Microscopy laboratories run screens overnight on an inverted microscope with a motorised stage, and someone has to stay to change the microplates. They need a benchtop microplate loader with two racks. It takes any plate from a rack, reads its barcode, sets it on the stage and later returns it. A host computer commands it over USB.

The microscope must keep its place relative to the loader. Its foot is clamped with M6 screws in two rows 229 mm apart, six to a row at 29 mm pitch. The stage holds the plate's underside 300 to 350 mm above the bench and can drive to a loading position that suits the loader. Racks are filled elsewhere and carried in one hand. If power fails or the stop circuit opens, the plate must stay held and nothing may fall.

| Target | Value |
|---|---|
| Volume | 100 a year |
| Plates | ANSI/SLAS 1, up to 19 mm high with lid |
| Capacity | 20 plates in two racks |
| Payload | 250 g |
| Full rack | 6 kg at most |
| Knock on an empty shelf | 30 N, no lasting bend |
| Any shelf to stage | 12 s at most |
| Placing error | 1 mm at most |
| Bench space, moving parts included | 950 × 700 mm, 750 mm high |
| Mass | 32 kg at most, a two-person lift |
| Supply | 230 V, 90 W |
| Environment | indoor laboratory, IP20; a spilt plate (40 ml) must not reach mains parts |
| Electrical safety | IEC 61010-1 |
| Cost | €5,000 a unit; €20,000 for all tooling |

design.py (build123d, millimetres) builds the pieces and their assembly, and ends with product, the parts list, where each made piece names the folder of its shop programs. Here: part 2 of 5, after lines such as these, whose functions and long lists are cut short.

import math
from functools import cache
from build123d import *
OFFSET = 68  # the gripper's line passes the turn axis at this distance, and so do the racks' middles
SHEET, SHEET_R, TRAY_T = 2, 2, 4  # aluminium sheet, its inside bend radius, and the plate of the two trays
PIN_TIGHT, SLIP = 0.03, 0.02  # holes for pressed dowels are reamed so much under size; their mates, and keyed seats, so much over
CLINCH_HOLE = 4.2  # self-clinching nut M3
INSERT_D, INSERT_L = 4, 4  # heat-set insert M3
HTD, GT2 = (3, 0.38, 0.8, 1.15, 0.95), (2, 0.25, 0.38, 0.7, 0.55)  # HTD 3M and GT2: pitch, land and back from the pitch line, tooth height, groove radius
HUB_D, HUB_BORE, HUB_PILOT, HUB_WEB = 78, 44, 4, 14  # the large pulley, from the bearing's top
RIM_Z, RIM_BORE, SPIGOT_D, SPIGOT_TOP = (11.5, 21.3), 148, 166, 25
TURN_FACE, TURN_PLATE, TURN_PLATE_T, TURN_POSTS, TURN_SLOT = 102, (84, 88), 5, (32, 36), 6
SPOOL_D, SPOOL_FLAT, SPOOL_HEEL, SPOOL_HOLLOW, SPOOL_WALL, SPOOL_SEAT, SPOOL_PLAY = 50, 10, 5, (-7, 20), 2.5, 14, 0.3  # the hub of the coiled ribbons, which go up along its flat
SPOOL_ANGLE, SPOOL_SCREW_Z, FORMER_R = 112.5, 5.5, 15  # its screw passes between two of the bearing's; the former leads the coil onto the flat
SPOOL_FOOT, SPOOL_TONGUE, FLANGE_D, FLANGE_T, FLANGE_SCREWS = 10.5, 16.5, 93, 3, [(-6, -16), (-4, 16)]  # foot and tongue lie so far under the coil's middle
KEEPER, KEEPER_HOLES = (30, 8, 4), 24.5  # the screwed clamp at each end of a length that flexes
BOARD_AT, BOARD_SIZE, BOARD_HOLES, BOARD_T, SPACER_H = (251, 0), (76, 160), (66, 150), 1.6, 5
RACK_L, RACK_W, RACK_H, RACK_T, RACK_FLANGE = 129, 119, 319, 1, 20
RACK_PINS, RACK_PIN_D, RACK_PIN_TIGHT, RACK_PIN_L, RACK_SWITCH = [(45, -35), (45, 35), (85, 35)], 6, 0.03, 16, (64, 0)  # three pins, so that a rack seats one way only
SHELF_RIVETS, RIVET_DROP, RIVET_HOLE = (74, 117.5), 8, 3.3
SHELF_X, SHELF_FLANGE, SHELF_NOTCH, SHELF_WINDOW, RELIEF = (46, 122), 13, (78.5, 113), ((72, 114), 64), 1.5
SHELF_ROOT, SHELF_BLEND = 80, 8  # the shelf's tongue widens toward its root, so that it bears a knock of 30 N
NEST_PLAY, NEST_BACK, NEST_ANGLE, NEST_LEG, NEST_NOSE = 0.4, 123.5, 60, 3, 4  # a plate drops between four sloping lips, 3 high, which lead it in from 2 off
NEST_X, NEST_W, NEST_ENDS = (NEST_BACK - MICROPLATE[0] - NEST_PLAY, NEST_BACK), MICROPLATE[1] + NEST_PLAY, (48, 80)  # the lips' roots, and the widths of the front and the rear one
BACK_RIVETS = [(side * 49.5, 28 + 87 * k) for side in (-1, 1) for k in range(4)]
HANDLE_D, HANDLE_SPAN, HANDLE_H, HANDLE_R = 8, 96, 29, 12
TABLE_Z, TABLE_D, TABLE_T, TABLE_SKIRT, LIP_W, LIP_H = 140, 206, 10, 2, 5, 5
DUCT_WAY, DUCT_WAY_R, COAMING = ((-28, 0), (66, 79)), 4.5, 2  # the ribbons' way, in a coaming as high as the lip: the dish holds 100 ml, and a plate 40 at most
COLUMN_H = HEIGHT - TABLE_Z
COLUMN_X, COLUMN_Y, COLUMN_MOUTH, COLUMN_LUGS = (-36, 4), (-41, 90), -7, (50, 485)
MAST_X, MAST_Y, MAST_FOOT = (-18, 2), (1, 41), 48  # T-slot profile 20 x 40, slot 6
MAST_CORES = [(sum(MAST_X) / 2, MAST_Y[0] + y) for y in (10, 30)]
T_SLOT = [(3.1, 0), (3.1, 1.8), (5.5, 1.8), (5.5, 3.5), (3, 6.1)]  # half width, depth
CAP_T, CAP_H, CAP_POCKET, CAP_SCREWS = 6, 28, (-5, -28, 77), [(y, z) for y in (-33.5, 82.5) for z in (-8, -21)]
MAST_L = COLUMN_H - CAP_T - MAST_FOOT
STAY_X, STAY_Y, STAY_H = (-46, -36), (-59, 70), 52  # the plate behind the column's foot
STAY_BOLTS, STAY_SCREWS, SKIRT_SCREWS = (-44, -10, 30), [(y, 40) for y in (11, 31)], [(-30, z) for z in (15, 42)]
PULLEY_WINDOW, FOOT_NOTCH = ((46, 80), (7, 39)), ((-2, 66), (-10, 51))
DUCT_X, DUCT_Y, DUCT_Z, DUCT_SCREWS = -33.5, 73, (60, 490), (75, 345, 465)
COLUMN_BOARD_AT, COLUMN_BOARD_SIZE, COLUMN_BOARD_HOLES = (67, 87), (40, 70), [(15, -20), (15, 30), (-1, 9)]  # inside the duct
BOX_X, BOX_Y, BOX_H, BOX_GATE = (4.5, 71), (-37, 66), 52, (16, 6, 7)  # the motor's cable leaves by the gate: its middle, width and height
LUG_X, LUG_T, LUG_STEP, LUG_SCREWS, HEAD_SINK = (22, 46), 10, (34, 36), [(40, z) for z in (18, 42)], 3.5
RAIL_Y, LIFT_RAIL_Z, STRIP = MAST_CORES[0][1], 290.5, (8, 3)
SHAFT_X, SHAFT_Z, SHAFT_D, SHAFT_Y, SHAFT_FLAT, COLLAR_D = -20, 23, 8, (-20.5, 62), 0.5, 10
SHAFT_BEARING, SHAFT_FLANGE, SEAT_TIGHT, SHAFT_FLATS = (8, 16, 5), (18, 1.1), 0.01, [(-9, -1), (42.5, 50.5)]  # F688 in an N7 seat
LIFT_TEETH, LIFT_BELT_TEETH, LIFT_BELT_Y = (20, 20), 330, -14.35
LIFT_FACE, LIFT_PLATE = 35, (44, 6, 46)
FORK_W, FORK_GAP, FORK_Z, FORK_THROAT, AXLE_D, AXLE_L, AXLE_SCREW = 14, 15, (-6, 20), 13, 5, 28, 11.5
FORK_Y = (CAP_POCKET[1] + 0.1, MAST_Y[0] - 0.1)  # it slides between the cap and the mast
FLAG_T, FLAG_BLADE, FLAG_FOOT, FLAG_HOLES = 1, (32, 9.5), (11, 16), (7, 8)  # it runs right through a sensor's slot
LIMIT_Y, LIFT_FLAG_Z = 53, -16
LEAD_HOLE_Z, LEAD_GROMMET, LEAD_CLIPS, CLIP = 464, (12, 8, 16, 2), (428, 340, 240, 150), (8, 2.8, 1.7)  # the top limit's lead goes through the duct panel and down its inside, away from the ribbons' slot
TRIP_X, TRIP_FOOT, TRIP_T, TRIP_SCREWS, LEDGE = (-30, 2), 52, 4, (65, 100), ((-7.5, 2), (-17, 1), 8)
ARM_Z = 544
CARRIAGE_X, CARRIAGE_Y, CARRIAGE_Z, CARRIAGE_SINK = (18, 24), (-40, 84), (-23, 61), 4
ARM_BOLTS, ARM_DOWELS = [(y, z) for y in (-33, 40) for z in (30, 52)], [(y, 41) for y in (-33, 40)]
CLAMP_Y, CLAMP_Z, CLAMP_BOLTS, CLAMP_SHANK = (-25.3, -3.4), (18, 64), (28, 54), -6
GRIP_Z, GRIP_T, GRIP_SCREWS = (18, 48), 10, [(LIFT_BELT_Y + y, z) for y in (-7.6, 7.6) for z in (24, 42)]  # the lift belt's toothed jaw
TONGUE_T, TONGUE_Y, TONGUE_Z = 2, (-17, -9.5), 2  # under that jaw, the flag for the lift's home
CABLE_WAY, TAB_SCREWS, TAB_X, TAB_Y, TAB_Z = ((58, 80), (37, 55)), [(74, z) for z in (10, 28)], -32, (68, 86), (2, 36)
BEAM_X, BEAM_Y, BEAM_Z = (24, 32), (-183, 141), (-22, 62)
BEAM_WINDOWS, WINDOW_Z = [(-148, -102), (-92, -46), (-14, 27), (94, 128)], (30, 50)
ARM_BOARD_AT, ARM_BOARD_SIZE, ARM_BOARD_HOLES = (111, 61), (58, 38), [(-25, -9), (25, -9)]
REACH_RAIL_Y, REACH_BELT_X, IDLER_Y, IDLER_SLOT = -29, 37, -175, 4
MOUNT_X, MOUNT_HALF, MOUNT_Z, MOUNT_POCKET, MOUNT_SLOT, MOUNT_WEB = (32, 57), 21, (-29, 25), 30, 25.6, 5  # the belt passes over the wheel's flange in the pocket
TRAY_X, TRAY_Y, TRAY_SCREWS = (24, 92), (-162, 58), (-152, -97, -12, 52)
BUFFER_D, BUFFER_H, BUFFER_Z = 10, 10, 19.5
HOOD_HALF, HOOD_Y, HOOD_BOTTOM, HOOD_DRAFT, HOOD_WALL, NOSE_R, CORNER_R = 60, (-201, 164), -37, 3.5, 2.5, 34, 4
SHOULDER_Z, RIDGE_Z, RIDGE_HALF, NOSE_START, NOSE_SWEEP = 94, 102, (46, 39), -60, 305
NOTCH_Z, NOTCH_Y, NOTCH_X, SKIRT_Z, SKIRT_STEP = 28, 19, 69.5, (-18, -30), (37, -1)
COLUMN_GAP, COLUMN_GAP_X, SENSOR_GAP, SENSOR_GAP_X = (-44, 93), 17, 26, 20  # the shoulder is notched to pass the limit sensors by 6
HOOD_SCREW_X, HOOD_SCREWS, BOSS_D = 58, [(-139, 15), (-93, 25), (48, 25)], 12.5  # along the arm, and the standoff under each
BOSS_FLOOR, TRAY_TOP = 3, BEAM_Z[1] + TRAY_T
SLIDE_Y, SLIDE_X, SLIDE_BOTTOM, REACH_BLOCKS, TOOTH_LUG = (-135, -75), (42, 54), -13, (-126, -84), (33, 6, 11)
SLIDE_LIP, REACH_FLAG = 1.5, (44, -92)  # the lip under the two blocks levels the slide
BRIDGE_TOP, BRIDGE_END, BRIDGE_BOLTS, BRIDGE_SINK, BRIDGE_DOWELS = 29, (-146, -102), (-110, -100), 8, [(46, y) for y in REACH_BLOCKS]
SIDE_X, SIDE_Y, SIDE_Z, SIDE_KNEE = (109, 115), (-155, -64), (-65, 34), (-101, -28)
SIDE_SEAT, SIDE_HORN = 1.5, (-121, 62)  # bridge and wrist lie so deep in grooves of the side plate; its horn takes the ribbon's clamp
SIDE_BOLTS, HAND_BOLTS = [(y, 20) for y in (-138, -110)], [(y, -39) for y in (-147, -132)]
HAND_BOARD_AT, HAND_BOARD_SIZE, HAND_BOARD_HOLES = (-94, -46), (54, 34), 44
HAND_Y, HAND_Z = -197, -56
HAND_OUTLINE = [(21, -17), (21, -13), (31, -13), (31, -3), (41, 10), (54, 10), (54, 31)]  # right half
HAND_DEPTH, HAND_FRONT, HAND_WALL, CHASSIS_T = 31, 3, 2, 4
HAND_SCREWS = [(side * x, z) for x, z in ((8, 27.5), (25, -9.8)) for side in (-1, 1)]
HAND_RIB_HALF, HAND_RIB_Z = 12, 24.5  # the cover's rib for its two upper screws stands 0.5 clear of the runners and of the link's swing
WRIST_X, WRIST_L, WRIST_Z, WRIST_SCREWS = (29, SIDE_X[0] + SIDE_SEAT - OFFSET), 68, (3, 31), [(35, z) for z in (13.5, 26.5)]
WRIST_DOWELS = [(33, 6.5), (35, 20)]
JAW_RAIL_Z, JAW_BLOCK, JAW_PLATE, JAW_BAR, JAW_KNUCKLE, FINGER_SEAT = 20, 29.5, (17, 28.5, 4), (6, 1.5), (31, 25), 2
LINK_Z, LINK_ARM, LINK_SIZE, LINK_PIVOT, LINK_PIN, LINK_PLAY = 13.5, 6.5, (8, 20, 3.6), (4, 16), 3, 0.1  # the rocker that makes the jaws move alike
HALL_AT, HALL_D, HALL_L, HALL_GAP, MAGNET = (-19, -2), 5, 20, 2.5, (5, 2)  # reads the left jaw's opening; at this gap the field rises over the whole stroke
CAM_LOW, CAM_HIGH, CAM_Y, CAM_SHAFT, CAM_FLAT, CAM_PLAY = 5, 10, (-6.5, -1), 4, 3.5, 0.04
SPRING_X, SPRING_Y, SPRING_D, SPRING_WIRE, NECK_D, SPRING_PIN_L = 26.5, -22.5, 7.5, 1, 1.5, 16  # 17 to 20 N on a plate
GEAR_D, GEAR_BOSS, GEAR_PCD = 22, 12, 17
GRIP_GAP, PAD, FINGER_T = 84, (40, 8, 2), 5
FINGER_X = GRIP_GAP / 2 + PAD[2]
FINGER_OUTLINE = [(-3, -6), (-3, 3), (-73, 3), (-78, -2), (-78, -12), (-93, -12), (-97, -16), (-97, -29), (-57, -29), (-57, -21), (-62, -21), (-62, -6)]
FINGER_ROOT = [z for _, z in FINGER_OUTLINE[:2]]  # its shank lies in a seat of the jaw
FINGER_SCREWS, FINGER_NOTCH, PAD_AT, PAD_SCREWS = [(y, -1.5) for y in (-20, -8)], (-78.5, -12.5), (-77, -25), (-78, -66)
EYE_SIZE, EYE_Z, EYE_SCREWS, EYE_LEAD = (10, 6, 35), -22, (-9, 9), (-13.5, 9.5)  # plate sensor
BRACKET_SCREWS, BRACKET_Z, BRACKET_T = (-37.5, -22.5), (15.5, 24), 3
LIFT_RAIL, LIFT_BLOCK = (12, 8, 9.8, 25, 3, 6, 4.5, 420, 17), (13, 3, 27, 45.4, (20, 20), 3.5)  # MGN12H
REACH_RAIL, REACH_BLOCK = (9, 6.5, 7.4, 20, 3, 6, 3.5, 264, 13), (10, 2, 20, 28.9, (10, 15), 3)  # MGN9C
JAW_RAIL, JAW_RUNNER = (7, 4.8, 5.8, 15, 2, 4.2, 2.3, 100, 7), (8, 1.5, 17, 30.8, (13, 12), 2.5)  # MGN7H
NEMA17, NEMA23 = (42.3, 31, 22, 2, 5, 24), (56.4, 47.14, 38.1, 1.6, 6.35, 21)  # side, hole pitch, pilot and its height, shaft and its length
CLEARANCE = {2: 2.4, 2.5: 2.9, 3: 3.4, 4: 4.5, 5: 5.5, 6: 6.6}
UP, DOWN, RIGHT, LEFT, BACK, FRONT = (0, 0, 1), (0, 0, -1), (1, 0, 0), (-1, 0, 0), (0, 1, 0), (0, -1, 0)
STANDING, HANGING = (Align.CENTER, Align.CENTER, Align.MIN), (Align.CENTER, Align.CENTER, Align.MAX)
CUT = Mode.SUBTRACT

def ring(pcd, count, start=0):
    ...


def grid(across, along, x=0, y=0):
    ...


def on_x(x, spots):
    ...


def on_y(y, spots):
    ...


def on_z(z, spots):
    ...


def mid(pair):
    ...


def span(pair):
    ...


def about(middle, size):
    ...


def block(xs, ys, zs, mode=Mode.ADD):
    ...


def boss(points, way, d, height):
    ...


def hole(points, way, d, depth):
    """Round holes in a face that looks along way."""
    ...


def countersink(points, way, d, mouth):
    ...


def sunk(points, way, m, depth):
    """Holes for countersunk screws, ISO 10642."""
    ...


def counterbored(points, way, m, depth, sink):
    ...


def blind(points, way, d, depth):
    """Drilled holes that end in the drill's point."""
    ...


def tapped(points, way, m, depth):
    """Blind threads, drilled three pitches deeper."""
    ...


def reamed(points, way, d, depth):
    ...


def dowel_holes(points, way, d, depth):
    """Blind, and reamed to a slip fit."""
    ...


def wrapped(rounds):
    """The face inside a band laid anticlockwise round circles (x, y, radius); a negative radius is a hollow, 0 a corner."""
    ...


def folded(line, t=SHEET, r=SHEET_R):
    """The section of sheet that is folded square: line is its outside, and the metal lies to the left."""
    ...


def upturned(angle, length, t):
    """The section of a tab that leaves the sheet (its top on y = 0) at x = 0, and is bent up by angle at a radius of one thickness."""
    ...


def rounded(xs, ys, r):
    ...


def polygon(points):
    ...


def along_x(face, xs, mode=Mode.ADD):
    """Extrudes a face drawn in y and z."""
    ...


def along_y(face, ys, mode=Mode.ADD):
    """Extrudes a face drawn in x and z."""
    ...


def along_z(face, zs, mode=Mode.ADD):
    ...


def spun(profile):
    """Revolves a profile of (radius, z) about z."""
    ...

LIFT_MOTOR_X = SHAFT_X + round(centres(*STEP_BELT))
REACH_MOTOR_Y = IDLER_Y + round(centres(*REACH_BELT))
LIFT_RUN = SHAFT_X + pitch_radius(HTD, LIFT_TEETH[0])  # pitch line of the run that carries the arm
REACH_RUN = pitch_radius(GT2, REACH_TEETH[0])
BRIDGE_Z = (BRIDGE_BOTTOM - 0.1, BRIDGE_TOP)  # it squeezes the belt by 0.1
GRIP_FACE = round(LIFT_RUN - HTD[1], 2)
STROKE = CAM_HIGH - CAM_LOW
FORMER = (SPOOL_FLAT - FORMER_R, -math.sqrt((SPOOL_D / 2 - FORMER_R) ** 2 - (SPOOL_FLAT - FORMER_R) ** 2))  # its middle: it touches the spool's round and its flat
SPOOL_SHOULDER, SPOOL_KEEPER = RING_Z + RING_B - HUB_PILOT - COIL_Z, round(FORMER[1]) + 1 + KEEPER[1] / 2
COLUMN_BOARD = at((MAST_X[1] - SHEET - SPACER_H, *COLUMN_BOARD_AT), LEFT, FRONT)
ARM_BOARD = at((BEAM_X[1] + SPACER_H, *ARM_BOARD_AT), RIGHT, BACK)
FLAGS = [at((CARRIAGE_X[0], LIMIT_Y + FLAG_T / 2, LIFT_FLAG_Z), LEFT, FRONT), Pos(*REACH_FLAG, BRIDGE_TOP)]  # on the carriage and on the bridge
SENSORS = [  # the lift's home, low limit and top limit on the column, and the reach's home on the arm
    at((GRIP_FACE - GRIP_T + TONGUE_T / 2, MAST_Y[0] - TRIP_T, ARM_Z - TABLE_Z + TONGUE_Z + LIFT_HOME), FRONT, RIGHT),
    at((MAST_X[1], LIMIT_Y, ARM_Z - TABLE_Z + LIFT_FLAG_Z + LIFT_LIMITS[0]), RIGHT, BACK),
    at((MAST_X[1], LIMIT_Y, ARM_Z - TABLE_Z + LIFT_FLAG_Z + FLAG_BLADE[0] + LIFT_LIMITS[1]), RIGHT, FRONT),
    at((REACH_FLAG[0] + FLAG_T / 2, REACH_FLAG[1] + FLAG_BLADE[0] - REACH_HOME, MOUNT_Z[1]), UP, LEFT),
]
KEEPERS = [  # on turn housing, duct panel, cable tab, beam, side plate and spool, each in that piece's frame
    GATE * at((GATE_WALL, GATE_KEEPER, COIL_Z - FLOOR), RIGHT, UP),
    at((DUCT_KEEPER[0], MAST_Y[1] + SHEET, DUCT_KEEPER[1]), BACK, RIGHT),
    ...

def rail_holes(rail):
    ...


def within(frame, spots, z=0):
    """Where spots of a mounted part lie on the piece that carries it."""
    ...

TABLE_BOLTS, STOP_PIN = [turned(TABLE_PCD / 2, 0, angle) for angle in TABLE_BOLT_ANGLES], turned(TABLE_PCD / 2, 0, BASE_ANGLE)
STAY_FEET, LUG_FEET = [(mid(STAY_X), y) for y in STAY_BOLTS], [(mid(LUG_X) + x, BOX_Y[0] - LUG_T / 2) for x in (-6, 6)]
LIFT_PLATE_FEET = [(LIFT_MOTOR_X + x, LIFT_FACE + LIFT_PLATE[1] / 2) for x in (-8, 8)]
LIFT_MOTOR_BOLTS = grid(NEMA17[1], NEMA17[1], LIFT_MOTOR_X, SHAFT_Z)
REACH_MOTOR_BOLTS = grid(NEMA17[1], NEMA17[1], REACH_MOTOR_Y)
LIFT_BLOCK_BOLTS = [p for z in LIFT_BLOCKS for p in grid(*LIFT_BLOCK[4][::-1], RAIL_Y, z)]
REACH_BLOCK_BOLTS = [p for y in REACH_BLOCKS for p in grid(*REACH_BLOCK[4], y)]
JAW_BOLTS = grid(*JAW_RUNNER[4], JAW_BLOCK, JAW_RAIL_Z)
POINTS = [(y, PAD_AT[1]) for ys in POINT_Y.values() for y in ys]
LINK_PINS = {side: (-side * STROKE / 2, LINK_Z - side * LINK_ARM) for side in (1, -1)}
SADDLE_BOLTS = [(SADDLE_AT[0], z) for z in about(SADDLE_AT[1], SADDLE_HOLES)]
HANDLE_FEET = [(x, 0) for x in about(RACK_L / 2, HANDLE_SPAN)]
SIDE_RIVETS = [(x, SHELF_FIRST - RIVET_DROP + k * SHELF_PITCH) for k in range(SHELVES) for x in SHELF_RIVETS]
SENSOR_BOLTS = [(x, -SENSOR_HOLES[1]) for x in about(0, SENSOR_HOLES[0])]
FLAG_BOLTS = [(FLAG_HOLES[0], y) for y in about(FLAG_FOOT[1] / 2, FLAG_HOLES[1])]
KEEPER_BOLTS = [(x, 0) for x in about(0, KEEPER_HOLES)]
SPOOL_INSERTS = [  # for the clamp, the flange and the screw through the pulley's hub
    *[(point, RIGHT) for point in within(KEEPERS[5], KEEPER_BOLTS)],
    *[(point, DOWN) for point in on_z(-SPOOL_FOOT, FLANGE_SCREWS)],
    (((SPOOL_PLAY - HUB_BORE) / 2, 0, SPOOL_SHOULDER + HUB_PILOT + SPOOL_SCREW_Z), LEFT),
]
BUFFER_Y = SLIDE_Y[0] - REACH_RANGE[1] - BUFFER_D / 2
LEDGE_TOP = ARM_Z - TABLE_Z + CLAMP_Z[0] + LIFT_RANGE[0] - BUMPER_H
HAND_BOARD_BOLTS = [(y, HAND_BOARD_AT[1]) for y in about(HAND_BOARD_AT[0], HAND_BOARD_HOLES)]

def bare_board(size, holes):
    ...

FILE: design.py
def make_cable_spool():
    """Origin level with the coil's middle. The coil ends over the former and under a clamp; behind the clamp the ribbons are folded, and go up the flat through the pulley's bore."""
    r, seat, top, (hollow_x, hollow_d) = SPOOL_D / 2, (HUB_BORE - SPOOL_PLAY) / 2, SPOOL_SHOULDER + SPOOL_SEAT, SPOOL_HOLLOW
    heel = SPOOL_FLAT - SPOOL_HEEL
    rounds = [(0, 0, r), (*FORMER, FORMER_R), (heel, math.sqrt((r - SPOOL_HEEL) ** 2 - heel**2), SPOOL_HEEL)]
    with BuildPart() as spool:
        along_z(wrapped(rounds), (-SPOOL_FOOT, top))
        along_z(wrapped([(x, y, radius - SPOOL_WALL) for x, y, radius in rounds]), (SPOOL_TONGUE, SPOOL_SHOULDER - SPOOL_WALL), CUT)
        with BuildSketch(Plane.XZ):
            Polygon((seat, SPOOL_SHOULDER), (r + 1, SPOOL_SHOULDER), (r + 1, top), (seat - 1, top), (seat, top - 1), align=None)
        revolve(axis=Axis.Z, mode=CUT)
        hole([(hollow_x, 0, top)], UP, hollow_d, top + SPOOL_FOOT)
        block((SPOOL_FLAT - INSERT_L - 2, SPOOL_FLAT), about(SPOOL_KEEPER, KEEPER[1]), (-SPOOL_TONGUE, -SPOOL_FOOT))  # for the clamp's lower screw; it keys the flange
        for point, way in SPOOL_INSERTS:
            hole([point], way, INSERT_D, 2.5 * INSERT_L)
    return spool.part


def make_spool_flange():
    """It carries the coil on its edge, clear of the base plate. The clamp's foot stands in its window."""
    with BuildPart() as flange:
        Cylinder(FLANGE_D / 2, FLANGE_T, align=HANGING)
        along_z(rounded((SPOOL_FLAT - INSERT_L - 2.5, SPOOL_FLAT + KEEPER[2] + 2.5), about(SPOOL_KEEPER, KEEPER[1] + 1), 0.5), (-FLANGE_T, 0), CUT)
        hole(on_z(0, FLANGE_SCREWS), UP, 3.2, FLANGE_T)
    return flange.part


def make_turn_motor_plate():
    with BuildPart() as plate:
        with BuildSketch():
            RectangleRounded(*TURN_PLATE, 6)
            Circle(NEMA23[2] / 2 + 0.15, mode=CUT)
            with GridLocations(2 * TURN_POSTS[0], 2 * TURN_POSTS[1], 2, 2):
                SlotCenterToCenter(TURN_SLOT, 5, mode=CUT)  # the belt is tensioned here
        extrude(amount=TURN_PLATE_T)
        hole(on_z(TURN_PLATE_T, grid(NEMA23[1], NEMA23[1])), UP, 5, TURN_PLATE_T)
    return plate.part


def make_turntable():
    r, fit, under = TABLE_D / 2, SPIGOT_D / 2, -TABLE_T - TABLE_SKIRT
    with BuildPart() as table:
        spun([(0, -TABLE_T), (fit, -TABLE_T), (fit, under + 0.5), (fit + 0.5, under), (r - 0.5, under), (r, under + 0.5), (r, LIP_H - 0.5), (r - 0.5, LIP_H), (r - LIP_W + 0.5, LIP_H), (r - LIP_W, LIP_H - 0.5), (r - LIP_W, 0), (0, 0)])
        sunk(on_z(0, TABLE_BOLTS), UP, 4, TABLE_T)
        # Under the column and the motor box
        sunk(on_z(-TABLE_T, MAST_CORES + STAY_FEET), DOWN, 5, TABLE_T)
        sunk(on_z(-TABLE_T, LIFT_PLATE_FEET + LUG_FEET), DOWN, 3, TABLE_T)
        along_z(rounded(*[(low - COAMING, high + COAMING) for low, high in DUCT_WAY], DUCT_WAY_R + COAMING), (0, LIP_H))
        along_z(rounded(*DUCT_WAY, DUCT_WAY_R), (-TABLE_T, LIP_H), CUT)
    return table.part


# ======== Racks
def rack_wall(side):
    """A side with its mitred rear flange."""
    y, top, lap = side * RACK_W / 2, RACK_H - 2 * RACK_T - 0.5, side * (RACK_W / 2 - RACK_FLANGE)
    root = y - side * 2 * RACK_T
    with BuildPart() as wall:
        along_z(folded([(0, y), (RACK_L, y), (RACK_L, lap)][::-side], RACK_T, RACK_T), (0, top))
        along_x(polygon([(root, top), (lap, top), (lap, top - abs(root - lap))]), (RACK_L - RACK_T, RACK_L), CUT)
        hole(on_y(y, SIDE_RIVETS), (0, side, 0), RIVET_HOLE, RACK_T)
        hole(on_x(RACK_L, [p for p in BACK_RIVETS if p[0] * side > 0]), RIGHT, RIVET_HOLE, RACK_T)
    return wall.part


def make_rack_shell():
    """One side and the roof."""
    y, bend = RACK_W / 2, 2 * RACK_T
    root, lap, top = y - bend - 0.5, y - RACK_FLANGE - 0.5, RACK_H - bend
    with BuildPart() as shell:
        along_x(folded([(y, RACK_H), (-y, RACK_H), (-y, top - 1)], RACK_T, RACK_T), (0, RACK_L - bend - 1))
        along_y(folded([(RACK_L, RACK_H - RACK_FLANGE), (RACK_L, RACK_H), (0, RACK_H)], RACK_T, RACK_T), (-root, root))
        for side in (-1, 1):
            along_x(polygon([(side * root, top), (side * root, RACK_H - RACK_FLANGE), (side * lap, RACK_H - RACK_FLANGE)]), (RACK_L - RACK_T, RACK_L), CUT)
        add(rack_wall(-1))
        hole(on_z(RACK_H, HANDLE_FEET), UP, CLEARANCE[4], RACK_T)
    return shell.part


def make_rack_side():
    with BuildPart() as side:
        block((0, RACK_L - 2 * RACK_T - 1), (RACK_W / 2 - RACK_T, RACK_W / 2), (RACK_H - 4 * RACK_T, RACK_H - RACK_T))
        add(rack_wall(1))
    return side.part


def make_rack_back():
    """The back and the floor."""
    inside, x = RACK_W - 2 * RACK_T, RACK_L - RACK_T
    with BuildPart() as back:
        along_y(folded([(0, 0), (x, 0), (x, RACK_H - 4 * RACK_T)], RACK_T, RACK_T), about(0, inside - 3))
        block((0, x - 8), about(0, inside), (0, RACK_T))
        hole(on_x(x, BACK_RIVETS), RIGHT, RIVET_HOLE, RACK_T)
        hole(on_z(RACK_T, RACK_PINS), UP, RACK_PIN_D + 0.3, RACK_T)
    return back.part


def nest_lip(wide, nose=0):
    """It lies along y, leaves the sheet at x = 0 and leans toward +x; nose slopes its end toward -y."""
    t = RACK_T
    leg = Pos(0, 0, t) * Rot(0, -NEST_ANGLE, 0) * Pos(0, -wide / 2, -t)
    with BuildPart() as lip:
        along_y(upturned(NEST_ANGLE, NEST_LEG, t), about(0, wide))
        if nose:
            extrude(leg * polygon([(0.5, 0), (NEST_LEG, 0), (NEST_LEG, nose)]), amount=2 * t, both=True, mode=CUT)
    return lip.part


def make_shelf():
    """It bears a plate's side skirts to well in front of the plate's middle, and ends before the cranks of the fingers; only a tongue goes on between them.
    Its four lips hold the plate square, well within the fingers' opening, and keep it in while the rack is carried."""
    t, y, (front, back) = RACK_T, RACK_W / 2 - RACK_T, NEST_X
    guide = Pos(mid(SHELF_NOTCH), NEST_W / 2) * Rot(0, 0, 90) * nest_lip(span(SHELF_NOTCH) - 2 * RELIEF, NEST_NOSE).mirror(Plane.XZ)
    edge = [(front, NEST_ENDS[0] / 2), (0, NEST_ENDS[0] / 2), (SHELF_X[0], SHELF_ROOT / 2), (SHELF_X[0], y - 2 * t), (SHELF_X[0] + t, y - 2 * t)]
    with BuildSketch() as tongue:
        Polygon(*[(u, -v) for u, v in edge], *edge[::-1], align=None)
        fillet(tongue.vertices().filter_by(lambda v: abs(abs(v.Y) - SHELF_ROOT / 2) < 0.1), SHELF_BLEND)
    with BuildPart() as shelf:
        along_x(folded([(y, -SHELF_FLANGE), (y, 0), (-y, 0), (-y, -SHELF_FLANGE)], t, t), SHELF_X)
        along_z(tongue.sketch, (-t, 0))
        block((SHELF_X[1], back), about(0, NEST_ENDS[1]), (-t, 0))
        along_z(rounded(SHELF_WINDOW[0], about(0, SHELF_WINDOW[1]), 6), (-t, 0), CUT)
        for side in (-1, 1):
            block(SHELF_NOTCH, (side * (NEST_W / 2 - RELIEF), side * y), (-SHELF_FLANGE, 0), CUT)
            block(about(mid(SHELF_NOTCH), span(SHELF_NOTCH) - 2 * RELIEF), (side * (NEST_W / 2 - RELIEF), side * NEST_W / 2), (-t, 0))
            hole(on_y(side * y, [(x, -RIVET_DROP) for x in SHELF_RIVETS]), (0, side, 0), RIVET_HOLE, t)
        add([guide, guide.mirror(Plane.XZ), Pos(front, 0) * Rot(0, 0, 180) * nest_lip(NEST_ENDS[0]), Pos(back, 0) * nest_lip(NEST_ENDS[1])])
    return shelf.part


def make_handle():
    x = HANDLE_SPAN / 2
    with BuildPart() as handle:
        with BuildLine():
            FilletPolyline((-x, 0, 0), (-x, 0, HANDLE_H), (x, 0, HANDLE_H), (x, 0, 0), radius=HANDLE_R)
        with BuildSketch():
            with Locations((-x, 0)):
                Circle(HANDLE_D / 2)
        sweep()
        tapped([(-x, 0, 0), (x, 0, 0)], DOWN, 4, 9)
    return handle.part


# ======== Column
def mast_section():
    """T-slot profile 20 x 40 about its middle."""
    w, h = span(MAST_X), span(MAST_Y)
    slots = [Pos(side * w / 2, y) * Rot(0, 0, 90 * side) for side in (-1, 1) for y in about(0, h / 2)] + [Pos(0, -h / 2), Pos(0, h / 2) * Rot(0, 0, 180)]
    with BuildSketch() as section:
        RectangleRounded(w, h, 1.5)
        with Locations(*slots):
            Polygon(*T_SLOT, *[(-x, y) for x, y in T_SLOT[::-1]], align=None, mode=CUT)
        with GridLocations(0, h / 2, 1, 2):
            Circle(2.1, mode=CUT)
        RectangleRounded(6, 9, 1, mode=CUT)
    return section.face()


def make_mast():
    cores = [(0, y) for y in about(0, span(MAST_Y) / 2)]
    with BuildPart() as mast:
        along_z(mast_section(), (0, MAST_L))
        hole(on_z(0, cores), DOWN, 5, 16)
        hole(on_z(MAST_L, cores), UP, 5, 16)
    return mast.part


def make_nut_strip():
    with BuildPart() as strip:
        Box(LIFT_RAIL[7], *STRIP, align=HANGING)
        hole([(x, 0, 0) for x in rail_holes(LIFT_RAIL)], UP, 3, STRIP[1])
    return strip.part


def make_column_foot():
    """Carries the mast, and the lift's drive shaft in two flanged bearings."""
    back, near, far = STAY_X[1], MAST_Y[0] + SHAFT_FLANGE[1], MAST_Y[1] - SHAFT_FLANGE[1]
    seat = SHAFT_BEARING[1] - SEAT_TIGHT
    with BuildPart() as foot:
        block((back, MAST_X[1]), (near, far), (0, MAST_FOOT))
        reamed([(SHAFT_X, far, SHAFT_Z)], BACK, seat, far - near)
        countersink([(SHAFT_X, near, SHAFT_Z)], FRONT, seat, seat + 0.6)
        hole(on_z(MAST_FOOT, MAST_CORES), UP, CLEARANCE[5], MAST_FOOT)
        tapped(on_x(back, STAY_SCREWS), LEFT, 4, 12)
    return foot.part


def make_column_stay():
    with BuildPart() as stay:
        block(STAY_X, STAY_Y, (0, STAY_H))
        fillet(stay.edges().filter_by(Axis.X).group_by(Axis.Z)[-1], 4)
        along_x(rounded(*PULLEY_WINDOW, 4), (STAY_X[1] - 6.5, STAY_X[1]), CUT)
        counterbored(on_x(STAY_X[0], STAY_SCREWS), LEFT, 4, span(STAY_X), 4.5)
        counterbored(on_x(STAY_X[0], SKIRT_SCREWS), LEFT, 3, span(STAY_X), HEAD_SINK)
        tapped(on_z(0, STAY_FEET), DOWN, 5, 12)
    return stay.part


def make_column_cover():
    """It lifts out over the stay, and opens the lift's belts and the duct."""
    (back, front), (near, far) = COLUMN_X, COLUMN_Y
    with BuildPart() as cover:
        along_z(folded([(front, far), (back, far), (back, near), (front, near)]), (0, COLUMN_H))
        along_y(rounded((COLUMN_MOUTH, front + 10), COLUMN_LUGS, 2), (near, near + SHEET), CUT)
        # In the back
        along_x(rounded(*FOOT_NOTCH, 3), (back, back + SHEET), CUT)
        hole(on_x(back, SKIRT_SCREWS), LEFT, CLINCH_HOLE, SHEET)
        hole(on_x(back, [(y, COLUMN_H + z) for y, z in CAP_SCREWS]), LEFT, CLEARANCE[3], SHEET)
    return cover.part


def make_column_cap():
    """Its top lies on z = 0. The mast's end shows between its two legs."""
    back, front, ys = COLUMN_X[0] + SHEET, COLUMN_X[1], (COLUMN_Y[0] + SHEET + 0.2, COLUMN_Y[1] - SHEET - 0.2)
    with BuildPart() as cap:
        block((back, front), ys, (-CAP_H, 0))
        fillet(cap.edges().filter_by(Axis.Z).group_by(Axis.X)[0], SHEET_R + 0.5)
        block((back, front), about(mid(MAST_Y), span(MAST_Y) + 0.2), (-CAP_H, -CAP_T), CUT)
        # Room for the idler and the cables
        along_z(rounded((back - 10, CAP_POCKET[0]), CAP_POCKET[1:], 5), (-CAP_H, -CAP_T), CUT)
        sunk(on_z(0, MAST_CORES), UP, 5, CAP_T)
        sunk([(SHAFT_X, LIFT_BELT_Y, 0)], UP, 4, CAP_T)
        tapped(on_x(back, CAP_SCREWS), LEFT, 3, 8)
    return cap.part


def make_duct_panel():
    with BuildPart() as panel:
        along_z(folded([(DUCT_X, MAST_Y[1]), (MAST_X[1], MAST_Y[1]), (MAST_X[1], DUCT_Y)]), DUCT_Z)
        hole(on_y(MAST_Y[1], [(mid(MAST_X), z) for z in DUCT_SCREWS]), FRONT, CLEARANCE[4], SHEET)
        hole(within(SENSORS[1], SENSOR_BOLTS) + within(SENSORS[2], SENSOR_BOLTS), RIGHT, 3, SHEET)
        # For the top limit's lead, the ribbons' clamp and the board's standoffs
        hole([(MAST_X[1], LIMIT_Y, LEAD_HOLE_Z)], RIGHT, LEAD_GROMMET[0], SHEET)
        hole(within(KEEPERS[1], KEEPER_BOLTS), BACK, 3, SHEET)
        hole(within(COLUMN_BOARD, COLUMN_BOARD_HOLES, -SPACER_H), LEFT, CLINCH_HOLE, SHEET)
    return panel.part


def make_column_board():
    return bare_board(COLUMN_BOARD_SIZE, COLUMN_BOARD_HOLES)


def make_motor_box():
    (inner, outer), (near, far), bend = BOX_X, BOX_Y, SHEET + SHEET_R
    with BuildPart() as box:
        along_x(folded([(far, 0), (far, BOX_H), (near, BOX_H), (near, 0)]), (inner, outer - bend - 0.5))
        along_y(folded([(outer, 0), (outer, BOX_H), (inner, BOX_H)]), (near + bend + 0.5, far - bend - 0.5))
        for ys in ((near, near + SHEET), (far - SHEET, far)):
            block((outer - bend - 1, outer - SHEET - 0.3), ys, (0, BOX_H - bend - 0.5))
        block((outer - SHEET, outer), (near + SHEET - 0.5, far - SHEET + 0.5), (0, BOX_H - bend - 0.5))
        hole(on_y(near, LUG_SCREWS), FRONT, CLINCH_HOLE, SHEET)
        along_y(rounded(about(*BOX_GATE[:2]), (-5, BOX_GATE[2]), 2.5), (far - SHEET, far), CUT)
    return box.part


def make_box_lug():
    (left, right), near = LUG_X, BOX_Y[0] - LUG_T
    with BuildPart() as lug:
        along_y(wrapped([(left, 0, 0), (right, 0, 0), (right - 2, BOX_H - 2, 2), (LUG_STEP[0] + 2, BOX_H - 2, 2), (LUG_STEP[0] - 3.5, LUG_STEP[1] + 3.5, -3.5), (left + 2, LUG_STEP[1] - 2, 2)]), (near, BOX_Y[0]))
        counterbored(on_y(near, LUG_SCREWS), FRONT, 3, LUG_T, HEAD_SINK)
        tapped(on_z(0, LUG_FEET), DOWN, 3, 8)
    return lug.part


def make_drive_shaft():
    """Along z, which is y in the column; a flat under each pulley's set screw."""
    r, (first, last), face = SHAFT_D / 2, SHAFT_Y, MAST_Y[0]
    with BuildPart() as shaft:
        spun([(0, first), (r - 0.5, first), (r, first + 0.5), (r, face - 1.5), (COLLAR_D / 2, face - 1.5), (COLLAR_D / 2, face), (r, face), (r, last - 0.5), (r - 0.5, last), (0, last)])
        for zs in SHAFT_FLATS:
            block((r - SHAFT_FLAT, r + 1), (-r, r), zs, CUT)
    return shaft.part


def make_lift_motor_plate():
    w, t, h = LIFT_PLATE
    with BuildPart() as plate:
        block(about(LIFT_MOTOR_X, w), (LIFT_FACE, LIFT_FACE + t), (0, h))
        fillet(plate.edges().filter_by(Axis.Y).group_by(Axis.Z)[-1], 3)
        with BuildSketch(Plane.XZ.offset(-LIFT_FACE)):  # slots, to tension the short belt
            with Locations((LIFT_MOTOR_X, SHAFT_Z)):
                SlotCenterToCenter(3, NEMA17[2] + 0.2)
            with Locations(*LIFT_MOTOR_BOLTS):
                SlotCenterToCenter(3, CLEARANCE[3])
        extrude(amount=-t, mode=CUT)
        block(about(LIFT_MOTOR_X, 9), (LIFT_FACE, LIFT_FACE + t), (SHAFT_Z, h), CUT)  # the motor lifts out, and the plate stays
        tapped(on_z(0, LIFT_PLATE_FEET), DOWN, 3, 8)
    return plate.part


def make_idler_fork():
    """Origin on the idler's axis. The axle slides in, so that the endless belt can be laid over the idler first, and a set screw holds it.
    The screw in its top tensions the belt, and a nut under the cap locks that screw."""
    ys, (low, top) = [y - LIFT_BELT_Y for y in FORK_Y], FORK_Z
    with BuildPart() as fork:
        block(about(0, FORK_W), ys, FORK_Z)
        block(about(0, FORK_W), about(0, FORK_GAP + 0.1), (low, FORK_THROAT), CUT)
        reamed([(0, ys[0], 0)], FRONT, AXLE_D + SLIP, span(ys))
        hole([(-FORK_W / 2, AXLE_SCREW, 0)], LEFT, 3, FORK_W / 2)
        hole([(0, 0, top)], UP, 4, top - FORK_THROAT)
    return fork.part


def make_trip_bracket():
    """On the mast, behind the belt: carries the lift's home sensor and its lower bumper."""
    face, (xs, ys, high) = MAST_Y[0] - TRIP_T, LEDGE
    with BuildPart() as bracket:
        block(TRIP_X, (face, MAST_Y[0]), (TRIP_FOOT, LEDGE_TOP))
        block(xs, ys, (LEDGE_TOP - high, LEDGE_TOP))
        hole(on_y(face, [(mid(MAST_X), z) for z in TRIP_SCREWS]), FRONT, CLEARANCE[4], TRIP_T)
        hole(within(SENSORS[0], SENSOR_BOLTS), FRONT, 3, TRIP_T)
    return bracket.part


# ======== Arm
def make_carriage():
    front, t, pad = CARRIAGE_X[1], span(CARRIAGE_X), MAST_X[1] + LIFT_BLOCK[0]
    with BuildPart() as carriage:
        along_x(rounded(CARRIAGE_Y, CARRIAGE_Z, 4), CARRIAGE_X)
        block((pad, front), about(RAIL_Y, LIFT_BLOCK[2]), CARRIAGE_Z)
        along_x(rounded(*CABLE_WAY, 5), CARRIAGE_X, CUT)
        counterbored(on_x(front, LIFT_BLOCK_BOLTS), RIGHT, 3, front - pad, CARRIAGE_SINK)
        sunk(on_x(front, [(mid((CLAMP_Y[0], CLAMP_SHANK)), z) for z in CLAMP_BOLTS]), RIGHT, 4, t)
        hole(on_x(front, ARM_BOLTS), RIGHT, 4, t)
        reamed(on_x(front, ARM_DOWELS), RIGHT, 4 - PIN_TIGHT, t)
        hole(on_x(CARRIAGE_X[0], TAB_SCREWS) + within(FLAGS[0], FLAG_BOLTS), LEFT, 3, t)
    return carriage.part


def make_flag():
    """Its foot lies on z = 0; its blade runs along y, and overhangs the foot."""
    (length, high), (wide, foot) = FLAG_BLADE, FLAG_FOOT
    with BuildPart() as flag:
        along_y(folded([(0, high), (0, 0), (wide, 0)], FLAG_T, FLAG_T), (0, foot))
        block((0, FLAG_T), (foot, length), (2 * FLAG_T + 0.5, high))
        hole(on_z(FLAG_T, FLAG_BOLTS), UP, CLEARANCE[3], FLAG_T)
    return flag.part


def make_belt_block():
    """Reaches from the carriage to the back of the lift belt."""
    face = round(LIFT_RUN + HTD[2], 2)
    with BuildPart() as reach:
        block((face, CARRIAGE_X[0]), CLAMP_Y, CLAMP_Z)
        block((MAST_X[1] + 1, CARRIAGE_X[0]), (CLAMP_SHANK, CLAMP_Y[1]), CLAMP_Z, CUT)  # clears the rail's block
        along_y(rounded((face - 10, CAP_POCKET[0]), (GRIP_Z[1], CLAMP_Z[1] + 10), 3.2), CLAMP_Y, CUT)  # clears the idler
        tapped(on_x(CARRIAGE_X[0], [(mid((CLAMP_Y[0], CLAMP_SHANK)), z) for z in CLAMP_BOLTS]), RIGHT, 4, 11)
        tapped(on_x(face, GRIP_SCREWS), LEFT, 3, 10)
    return reach.part

def make_belt_jaw():
    """Its grooves take ten teeth of the lift belt, and its tongue runs through the home sensor."""
    face, back = GRIP_FACE, GRIP_FACE - GRIP_T
    first = GRIP_Z[0] + (TABLE_Z + SHAFT_Z + HTD[0] / 2 - ARM_Z - GRIP_Z[0]) % HTD[0]
    with BuildPart() as jaw:
        block((back, face), CLAMP_Y, GRIP_Z)
        block((back, back + TONGUE_T), TONGUE_Y, (TONGUE_Z, GRIP_Z[0]))
        fillet(jaw.edges().filter_by(Axis.X).filter_by(lambda e: e.length < GRIP_T - 1 and abs(e.center().Z - GRIP_Z[0]) < 0.01), 4.2)
        for k in range(round(span(GRIP_Z) / HTD[0])):
            along_x(rounded(about(LIFT_BELT_Y, 11), about(first + k * HTD[0], 2.1), 1.04), (face - HTD[3] - 0.1, face), CUT)
        hole(on_x(back, GRIP_SCREWS), LEFT, CLEARANCE[3], GRIP_T)
    return jaw.part


def make_cable_tab():
    """Reaches into the column's duct; the arm's two ribbons are clamped to it."""
    with BuildPart() as tab:
        along_z(folded([(CARRIAGE_X[0], TAB_Y[0]), (CARRIAGE_X[0], TAB_Y[1]), (TAB_X, TAB_Y[1])]), TAB_Z)
        hole(on_x(CARRIAGE_X[0], TAB_SCREWS), RIGHT, CLEARANCE[3], SHEET)
        hole(within(KEEPERS[2], KEEPER_BOLTS), FRONT, 3, SHEET)
    return tab.part


def make_arm_board():
    return bare_board(ARM_BOARD_SIZE, ARM_BOARD_HOLES)


def make_arm_beam():
    front, t = BEAM_X[1], span(BEAM_X)
    with BuildPart() as beam:
        along_x(rounded(BEAM_Y, BEAM_Z, 5), BEAM_X)
        hole([(front, REACH_RAIL_Y + y, 0) for y in rail_holes(REACH_RAIL)], RIGHT, 3, t)
        for ys in BEAM_WINDOWS:
            along_x(rounded(ys, WINDOW_Z, 6), BEAM_X, CUT)
        along_x(rounded(*CABLE_WAY, 5), BEAM_X, CUT)
        along_x(rounded(about(IDLER_Y, IDLER_SLOT + 5.2), about(0, 5.2), 2.59), BEAM_X, CUT)  # the reach belt is tensioned here
        sunk(on_x(front, ARM_BOLTS), RIGHT, 4, t)
        reamed(on_x(front, ARM_DOWELS), RIGHT, 4.03, t)
        counterbored(on_x(BEAM_X[0], REACH_MOTOR_BOLTS), LEFT, 3, t, 2)
        hole([(front, BUFFER_Y, BUFFER_Z)], RIGHT, 4, t)
        hole(within(KEEPERS[3], KEEPER_BOLTS) + within(ARM_BOARD, ARM_BOARD_HOLES, -SPACER_H), RIGHT, 3, t)
        tapped([(mid(BEAM_X), y, BEAM_Z[1]) for y in TRAY_SCREWS], UP, 3, 7)
    return beam.part


def make_reach_motor_mount():
    ys = about(REACH_MOTOR_Y, 2 * MOUNT_HALF)
    with BuildPart() as mount:
        along_x(rounded(ys, MOUNT_Z, 2), MOUNT_X)
        along_x(rounded((ys[0] - 20, REACH_MOTOR_Y + 10), about(0, MOUNT_SLOT), 10), (MOUNT_X[0], MOUNT_X[1] - MOUNT_WEB), CUT)
        hole([(MOUNT_X[0], REACH_MOTOR_Y, 0)], LEFT, MOUNT_POCKET, span(MOUNT_X) - MOUNT_WEB)
        reamed([(MOUNT_X[1], REACH_MOTOR_Y, 0)], RIGHT, NEMA17[2] + 0.1, MOUNT_WEB)
        hole(on_x(MOUNT_X[1], REACH_MOTOR_BOLTS), RIGHT, CLEARANCE[3], span(MOUNT_X))
        tapped(within(SENSORS[3], SENSOR_BOLTS), UP, 3, 6)
    return mount.part


def make_hood_tray():
    with BuildPart() as tray:
        along_z(rounded((TRAY_X[0] - 1, TRAY_X[1]), TRAY_Y, 6), (BEAM_Z[1], TRAY_TOP))
        hole([(mid(BEAM_X), y, TRAY_TOP) for y in TRAY_SCREWS], UP, CLEARANCE[3], TRAY_T)
        hole([(HOOD_SCREW_X, y, TRAY_TOP) for y, _ in HOOD_SCREWS], UP, 4, TRAY_T)
    return tray.part


@cache
def hood_body(wall):
    """The hood's outside, or the room inside it, about the gripper's line: drafted walls under a roof with a raised ridge, which sweeps down to the nose."""
    (nose, tail), low = HOOD_Y, HOOD_BOTTOM
    shoulder, ridge, (foot, crest) = SHOULDER_Z - wall, RIDGE_Z - wall, [x - wall / 2 for x in RIDGE_HALF]
    with BuildSketch(Plane.XZ.offset(-NOSE_START)) as roof:
        right = [(HOOD_HALF + 5, low - 60), (HOOD_HALF + 5, shoulder), (foot, shoulder), (crest, ridge)]
        Polygon(*right, *[(-x, z) for x, z in right[::-1]], align=None)
        fillet(roof.vertices().filter_by(lambda v: abs(abs(v.X) - crest) < 0.1), 10 - wall)
        fillet(roof.vertices().filter_by(lambda v: abs(abs(v.X) - foot) < 0.1), 3 + wall)
    plans = []
    for z in (low, RIDGE_Z + 5):
        inset = (z - low) * math.tan(math.radians(HOOD_DRAFT))
        corners = [(-1, nose + inset, CORNER_R), (1, nose + inset, NOSE_R), (1, tail - inset, CORNER_R), (-1, tail - inset, CORNER_R)]
        plans.append(Plane.XY.offset(z) * wrapped([(side * (HOOD_HALF - inset - r), y - math.copysign(r, y), r - wall) for side, y, r in corners]))
    with BuildPart() as body:
        extrude(roof.sketch, amount=tail - NOSE_START, dir=BACK)
        revolve(roof.sketch, Axis((0, NOSE_START, RIDGE_Z - NOSE_SWEEP), RIGHT), 70)
        loft(plans, ruled=True, mode=Mode.INTERSECT)
        walls = body.faces().filter_by(lambda f: 0.04 < f.normal_at().Z < 0.1)
        fillet([e for f in walls for e in f.edges() if e.bounding_box().min.Z > NOTCH_Z], 1 if wall else 2)
    return body.part


def hood_gates():
    """The openings in the skirt, each wider at its foot so that the core draws."""
    out, (nose, tail), side = HOOD_HALF + 10, HOOD_Y, COLUMN_GAP_X - OFFSET
    gates = [
        ((NOTCH_X - OFFSET, out), (nose - 10, NOTCH_Y), NOTCH_Z),  # the slide runs here
        ((SKIRT_STEP[0] - OFFSET, NOSE_R / 2), (nose - 9, nose + NOSE_R), SKIRT_STEP[1]),
        ((-out, 0), (nose - 8, COLUMN_GAP[1] - 10), SKIRT_Z[0]),
        ((-out - 1, side - 1), (0, tail + 10), SKIRT_Z[1]),
        ((-out - 2, side), COLUMN_GAP, CLAMP_Z[1] + 4),
        ((-out - 3, SENSOR_GAP_X - OFFSET), about(LIMIT_Y, SENSOR_GAP), SHOULDER_Z + 1),
    ]
    with BuildPart() as room:
        for xs, ys, top in gates:
            extrude(Plane.XY.offset(top) * rounded(xs, ys, 1), amount=top - HOOD_BOTTOM + 1, dir=DOWN, taper=-2)
    return room.part


def hood_bosses():
    with BuildPart() as bosses:
        with Locations(*[(HOOD_SCREW_X - OFFSET, y, TRAY_TOP + standoff) for y, standoff in HOOD_SCREWS]):
            Cone(BOSS_D / 2, BOSS_D / 2 + 1, 30, align=STANDING)
        add(hood_body(HOOD_WALL / 2), mode=Mode.INTERSECT)
    return bosses.part


def hood_wells():
    with BuildPart() as wells:
        for y, standoff in HOOD_SCREWS:
            boss([(HOOD_SCREW_X - OFFSET, y, TRAY_TOP + standoff)], UP, CLEARANCE[4], BOSS_FLOOR)
            with Locations((HOOD_SCREW_X - OFFSET, y, TRAY_TOP + standoff + BOSS_FLOOR)):
                Cone(4, 5, 30, align=STANDING)
    return wells.part


def make_hood():
    """About the gripper's line, level with the reach rail."""
    with BuildPart() as hood:
        add(hood_body(0))
        add(hood_body(HOOD_WALL), mode=CUT)
        add(hood_bosses())
        add([hood_gates(), hood_wells()], mode=CUT)
    return hood.part


# ======== Slide
def make_slide_block():
    """On the two reach blocks. Its lug reaches between them under the belt, whose teeth lie in its grooves."""
    tip, under, wide = TOOTH_LUG
    land, middle = round(REACH_RUN - GT2[1], 2), mid(SLIDE_Y)
    with BuildPart() as slide:
        block(SLIDE_X, SLIDE_Y, (SLIDE_BOTTOM, BRIDGE_Z[0]))
        block((tip, SLIDE_X[0]), about(middle, wide + 1.6), (under, land))
        block((SLIDE_X[0] - SLIDE_LIP, SLIDE_X[0]), SLIDE_Y, (SLIDE_BOTTOM, -REACH_BLOCK[2] / 2))
        for k in range(6):
            along_z(rounded((tip - 2, SLIDE_X[0] - 0.7), about(middle + (k - 2.5) * GT2[0], 1.2), 0.59), (land - GT2[3] - 0.1, land), CUT)
        counterbored(on_x(SLIDE_X[1], REACH_BLOCK_BOLTS), RIGHT, 3, span(SLIDE_X), 4.5)
        tapped([(mid(SLIDE_X), y, BRIDGE_Z[0]) for y in BRIDGE_BOLTS], UP, 4, 12)
        dowel_holes(on_z(BRIDGE_Z[0], BRIDGE_DOWELS), UP, 4, 6)
    return slide.part


def make_bridge():
    """Dowelled and screwed down on the slide block, it clamps the belt, and carries the side plate. Its heel, in line with the belt, meets the bumpers."""
    inner, outer, waist, zs = TOOTH_LUG[0], SIDE_X[0] + SIDE_SEAT, SLIDE_X[1] + 4, BRIDGE_Z
    plan = [(inner, SLIDE_Y[0]), (waist, SLIDE_Y[0]), (outer - 20, BRIDGE_END[0]), (outer, BRIDGE_END[0]), (outer, BRIDGE_END[1]), (outer - 20, BRIDGE_END[1]), (waist, SLIDE_Y[1]), (inner, SLIDE_Y[1])]
    with BuildPart() as bridge:
        along_z(polygon(plan), zs)
        fillet(bridge.edges().filter_by(Axis.Z).filter_by(lambda e: inner + 1 < e.center().X < outer - 1), 6)
        along_z(rounded((SLIDE_X[1] + 6, outer - 20), (SLIDE_Y[0] + 4, BRIDGE_END[1] - 4), 6), zs, CUT)
        counterbored([(mid(SLIDE_X), y, BRIDGE_TOP) for y in BRIDGE_BOLTS], UP, 4, span(zs), BRIDGE_SINK)
        reamed(on_z(zs[0], BRIDGE_DOWELS), DOWN, 4 - PIN_TIGHT, span(zs))
        tapped(within(FLAGS[1], FLAG_BOLTS), UP, 3, 6)
        tapped(on_x(outer, SIDE_BOLTS), RIGHT, 4, 13)
    return bridge.part


def make_side_plate():
    (front, back), (low, high), (knee_y, knee_z), (horn_y, horn_z), t = SIDE_Y, SIDE_Z, SIDE_KNEE, SIDE_HORN, span(SIDE_X)
    seat, wrist = (SIDE_X[0], SIDE_X[0] + SIDE_SEAT), [HAND_Z + z for z in WRIST_Z]
    with BuildPart() as plate:
        along_x(wrapped([(front + 1, low + 1, 1), (back - 1, low + 1, 1), (back - 1, knee_z - 1, 1), (knee_y + 3.5, knee_z + 3.5, -3.5),
                         (knee_y - 3, horn_z - 3, 3), (horn_y + 3, horn_z - 3, 3), (horn_y - 3.5, high + 3.5, -3.5), (front + 1, high - 1, 1)]), SIDE_X)
        sunk(on_x(SIDE_X[1], SIDE_BOLTS + HAND_BOLTS), RIGHT, 4, t)
        hole(on_x(SIDE_X[0], HAND_BOARD_BOLTS) + within(KEEPERS[4], KEEPER_BOLTS), LEFT, 3, t)
        # Grooves that aim the hand
        block(seat, SIDE_Y, about(mid(BRIDGE_Z), span(BRIDGE_Z) + 2 * SLIP), CUT)
        along_x(rounded((front - 10, HAND_Y + CHASSIS_T + WRIST_L + 3.5), about(mid(wrist), span(wrist) + 2 * SLIP), 3.2), seat, CUT)
    return plate.part


def make_gripper_board():
    return bare_board(HAND_BOARD_SIZE, [(x, 0) for x in about(0, HAND_BOARD_HOLES)])


# ======== Gripper
def hand_outline():
    with BuildSketch() as outline:
        Polygon(*HAND_OUTLINE, *[(-x, z) for x, z in HAND_OUTLINE[::-1]], align=None)
        fillet(outline.vertices().filter_by(lambda v: (abs(round(v.X)), round(v.Y)) in [HAND_OUTLINE[k] for k in (1, 3, 4)]), 3.5)
    return outline.face()


def make_wrist_block():
    with BuildPart() as wrist:
        block(WRIST_X, (CHASSIS_T, CHASSIS_T + WRIST_L), WRIST_Z)
        tapped(on_y(CHASSIS_T, WRIST_SCREWS), FRONT, 3, 10)
        dowel_holes(on_y(CHASSIS_T, WRIST_DOWELS), FRONT, 3, 5)
        hole(on_x(WRIST_X[1], SADDLE_BOLTS), RIGHT, 3, span(WRIST_X))
        hole([(WRIST_X[1], y - HAND_Y, z - HAND_Z) for y, z in HAND_BOLTS], RIGHT, 4, span(WRIST_X))
    return wrist.part


def make_gripper_chassis():
    with BuildPart() as chassis:
        along_y(hand_outline(), (0, CHASSIS_T))
        hole([(x, 0, JAW_RAIL_Z) for x in rail_holes(JAW_RAIL)], FRONT, 2, CHASSIS_T)
        hole(on_y(0, [(x, JAW_RAIL_Z) for x in BRACKET_SCREWS] + [(0, LINK_Z)]), FRONT, 3, CHASSIS_T)
        hole(on_y(0, [HALL_AT]), FRONT, HALL_D, CHASSIS_T)
        reamed(on_y(CHASSIS_T, WRIST_DOWELS), BACK, 3 - PIN_TIGHT, CHASSIS_T)
        reamed([(0, CHASSIS_T, 0)], BACK, GEAR_BOSS + 0.05, CHASSIS_T)
        sunk(on_y(0, ring(GEAR_PCD, 4, 45)), FRONT, 2.5, CHASSIS_T)
        sunk(on_y(0, WRIST_SCREWS), FRONT, 3, CHASSIS_T)
        hole(on_y(CHASSIS_T, HAND_SCREWS), BACK, CLEARANCE[3], CHASSIS_T)
        hole(on_y(0, [EYE_LEAD]), FRONT, 4, CHASSIS_T)  # for the plate sensor's lead
    return chassis.part


def make_gripper_cover():
    (_, low), *_, (end, waist), (_, top) = HAND_OUTLINE
    room, ceiling, sill = (HAND_FRONT - HAND_DEPTH, 0), top - HAND_WALL, -JAW_BAR[0] - 0.6
    with BuildPart() as cover:
        along_y(hand_outline(), (-HAND_DEPTH, 0))
        # The room for the jaws
        along_y(rounded(about(0, 2 * end + 20), (sill, waist), 3.2), room, CUT)
        along_y(rounded(about(0, 2 * (end - HAND_WALL)), (sill, HAND_RIB_Z), 3.2), room, CUT)
        for xs in ((HAND_WALL - end, -HAND_RIB_HALF), (HAND_RIB_HALF, end - HAND_WALL)):
            along_y(rounded(xs, (0, ceiling), 3.2), room, CUT)
        block(about(0, 2 * CAM_HIGH + 4), room, (low, 0), CUT)
        tapped(on_y(0, HAND_SCREWS), BACK, 3, 8)
        sunk([(0, -HAND_DEPTH, z) for z in EYE_SCREWS], FRONT, 2, HAND_FRONT)
    return cover.part


def jaw(side):
    """A plate on the runner with a tongue for the link's pin, a bar that the cam pushes, and a knuckle with a seat for the finger."""
    (inner, top, t), (half, gap), face, (x, z) = JAW_PLATE, JAW_BAR, -JAW_RUNNER[0], LINK_PINS[side]
    out, pin, r = FINGER_X + FINGER_SEAT, side * x, 3.2
    bar = [(CAM_LOW, -half, 0), (JAW_KNUCKLE[0] + 0.5, -half - r, -r), (JAW_KNUCKLE[0] + 5, -half - FINGER_SEAT, 0), (out, -half - FINGER_SEAT, 0), (out, half, 0), (CAM_LOW, half, 0)]
    under = [(CAM_LOW - r, z - 3 - r, -r)] if side > 0 else [(inner - r, z - 3 - r, -r), (inner - r, half + r, -r), (CAM_LOW, half, 0)]
    with BuildPart() as part:
        along_y(wrapped(bar), (-JAW_KNUCKLE[1], -gap))
        block((0, JAW_KNUCKLE[0]), (-JAW_KNUCKLE[1], face - t), (-half, half), CUT)
        along_y(wrapped([(CAM_LOW, -half, 0), (out, -half, 0), (out - 3, top - 3, 3), (inner + 3, top - 3, 3), (inner - r, z + 3 + r, -r), (pin, z, 3), *under]), (face - t, face))
        block((FINGER_X, out), (-JAW_KNUCKLE[1], -gap), about(mid(FINGER_ROOT), span(FINGER_ROOT) + 2 * SLIP), CUT)
        hole(on_y(face - t, JAW_BOLTS), FRONT, CLEARANCE[2], t)
        reamed(on_y(face - t, [(SPRING_X, JAW_RAIL_Z)]), FRONT, 3, t)
        reamed(on_y(face - t, [(pin, z)]), FRONT, LINK_PIN - PIN_TIGHT, t)
        tapped(on_x(FINGER_X, FINGER_SCREWS), RIGHT, 3, 8)
        if side < 0:
            along_y(rounded((-CAM_LOW, CAM_LOW + 1), (LINK_PINS[1][1] - 3.4, LINK_Z), r), (face - t, face + 0.3), CUT)  # clears the other jaw's tongue
            blind([(-HALL_AT[0] - STROKE, -gap, HALL_AT[1])], BACK, MAGNET[0] + 0.1, MAGNET[1])
            mirror(about=Plane.YZ, mode=Mode.REPLACE)
    return part.part


def make_right_jaw():
    return jaw(1)


def make_left_jaw():
    return jaw(-1)


def make_jaw_link():
    """A rocker with a fork at each end: as one jaw's pin goes out, the other's must."""
    wide, length, t = LINK_SIZE
    with BuildPart() as link:
        with BuildSketch():
            RectangleRounded(wide, length, 1)
            with GridLocations(0, length, 1, 2):
                SlotCenterToCenter(length - 2 * LINK_ARM + 0.6, LINK_PIN + LINK_PLAY, rotation=90, mode=CUT)
        extrude(amount=t)
        reamed([(0, 0, t)], UP, LINK_PIVOT[0] + LINK_PLAY, t)
    return link.part


def make_finger():
    with BuildPart() as finger:
        with BuildSketch(Plane.YZ) as crank:
            Polygon(*FINGER_OUTLINE, align=None)
            fillet(crank.vertices().filter_by(lambda v: (round(v.X), round(v.Y)) in FINGER_OUTLINE[10:]), 2.2)
            with Locations(FINGER_NOTCH):
                Circle(2.2, mode=CUT)
        extrude(amount=FINGER_T)
        hole(on_x(FINGER_T, FINGER_SCREWS), RIGHT, CLEARANCE[3], FINGER_T)
        hole([(FINGER_T, y, PAD_AT[1]) for y in PAD_SCREWS], RIGHT, 2, FINGER_T)
        hole(on_x(FINGER_T, POINTS), RIGHT, 3, FINGER_T)  # for the points of either side
    return finger.part
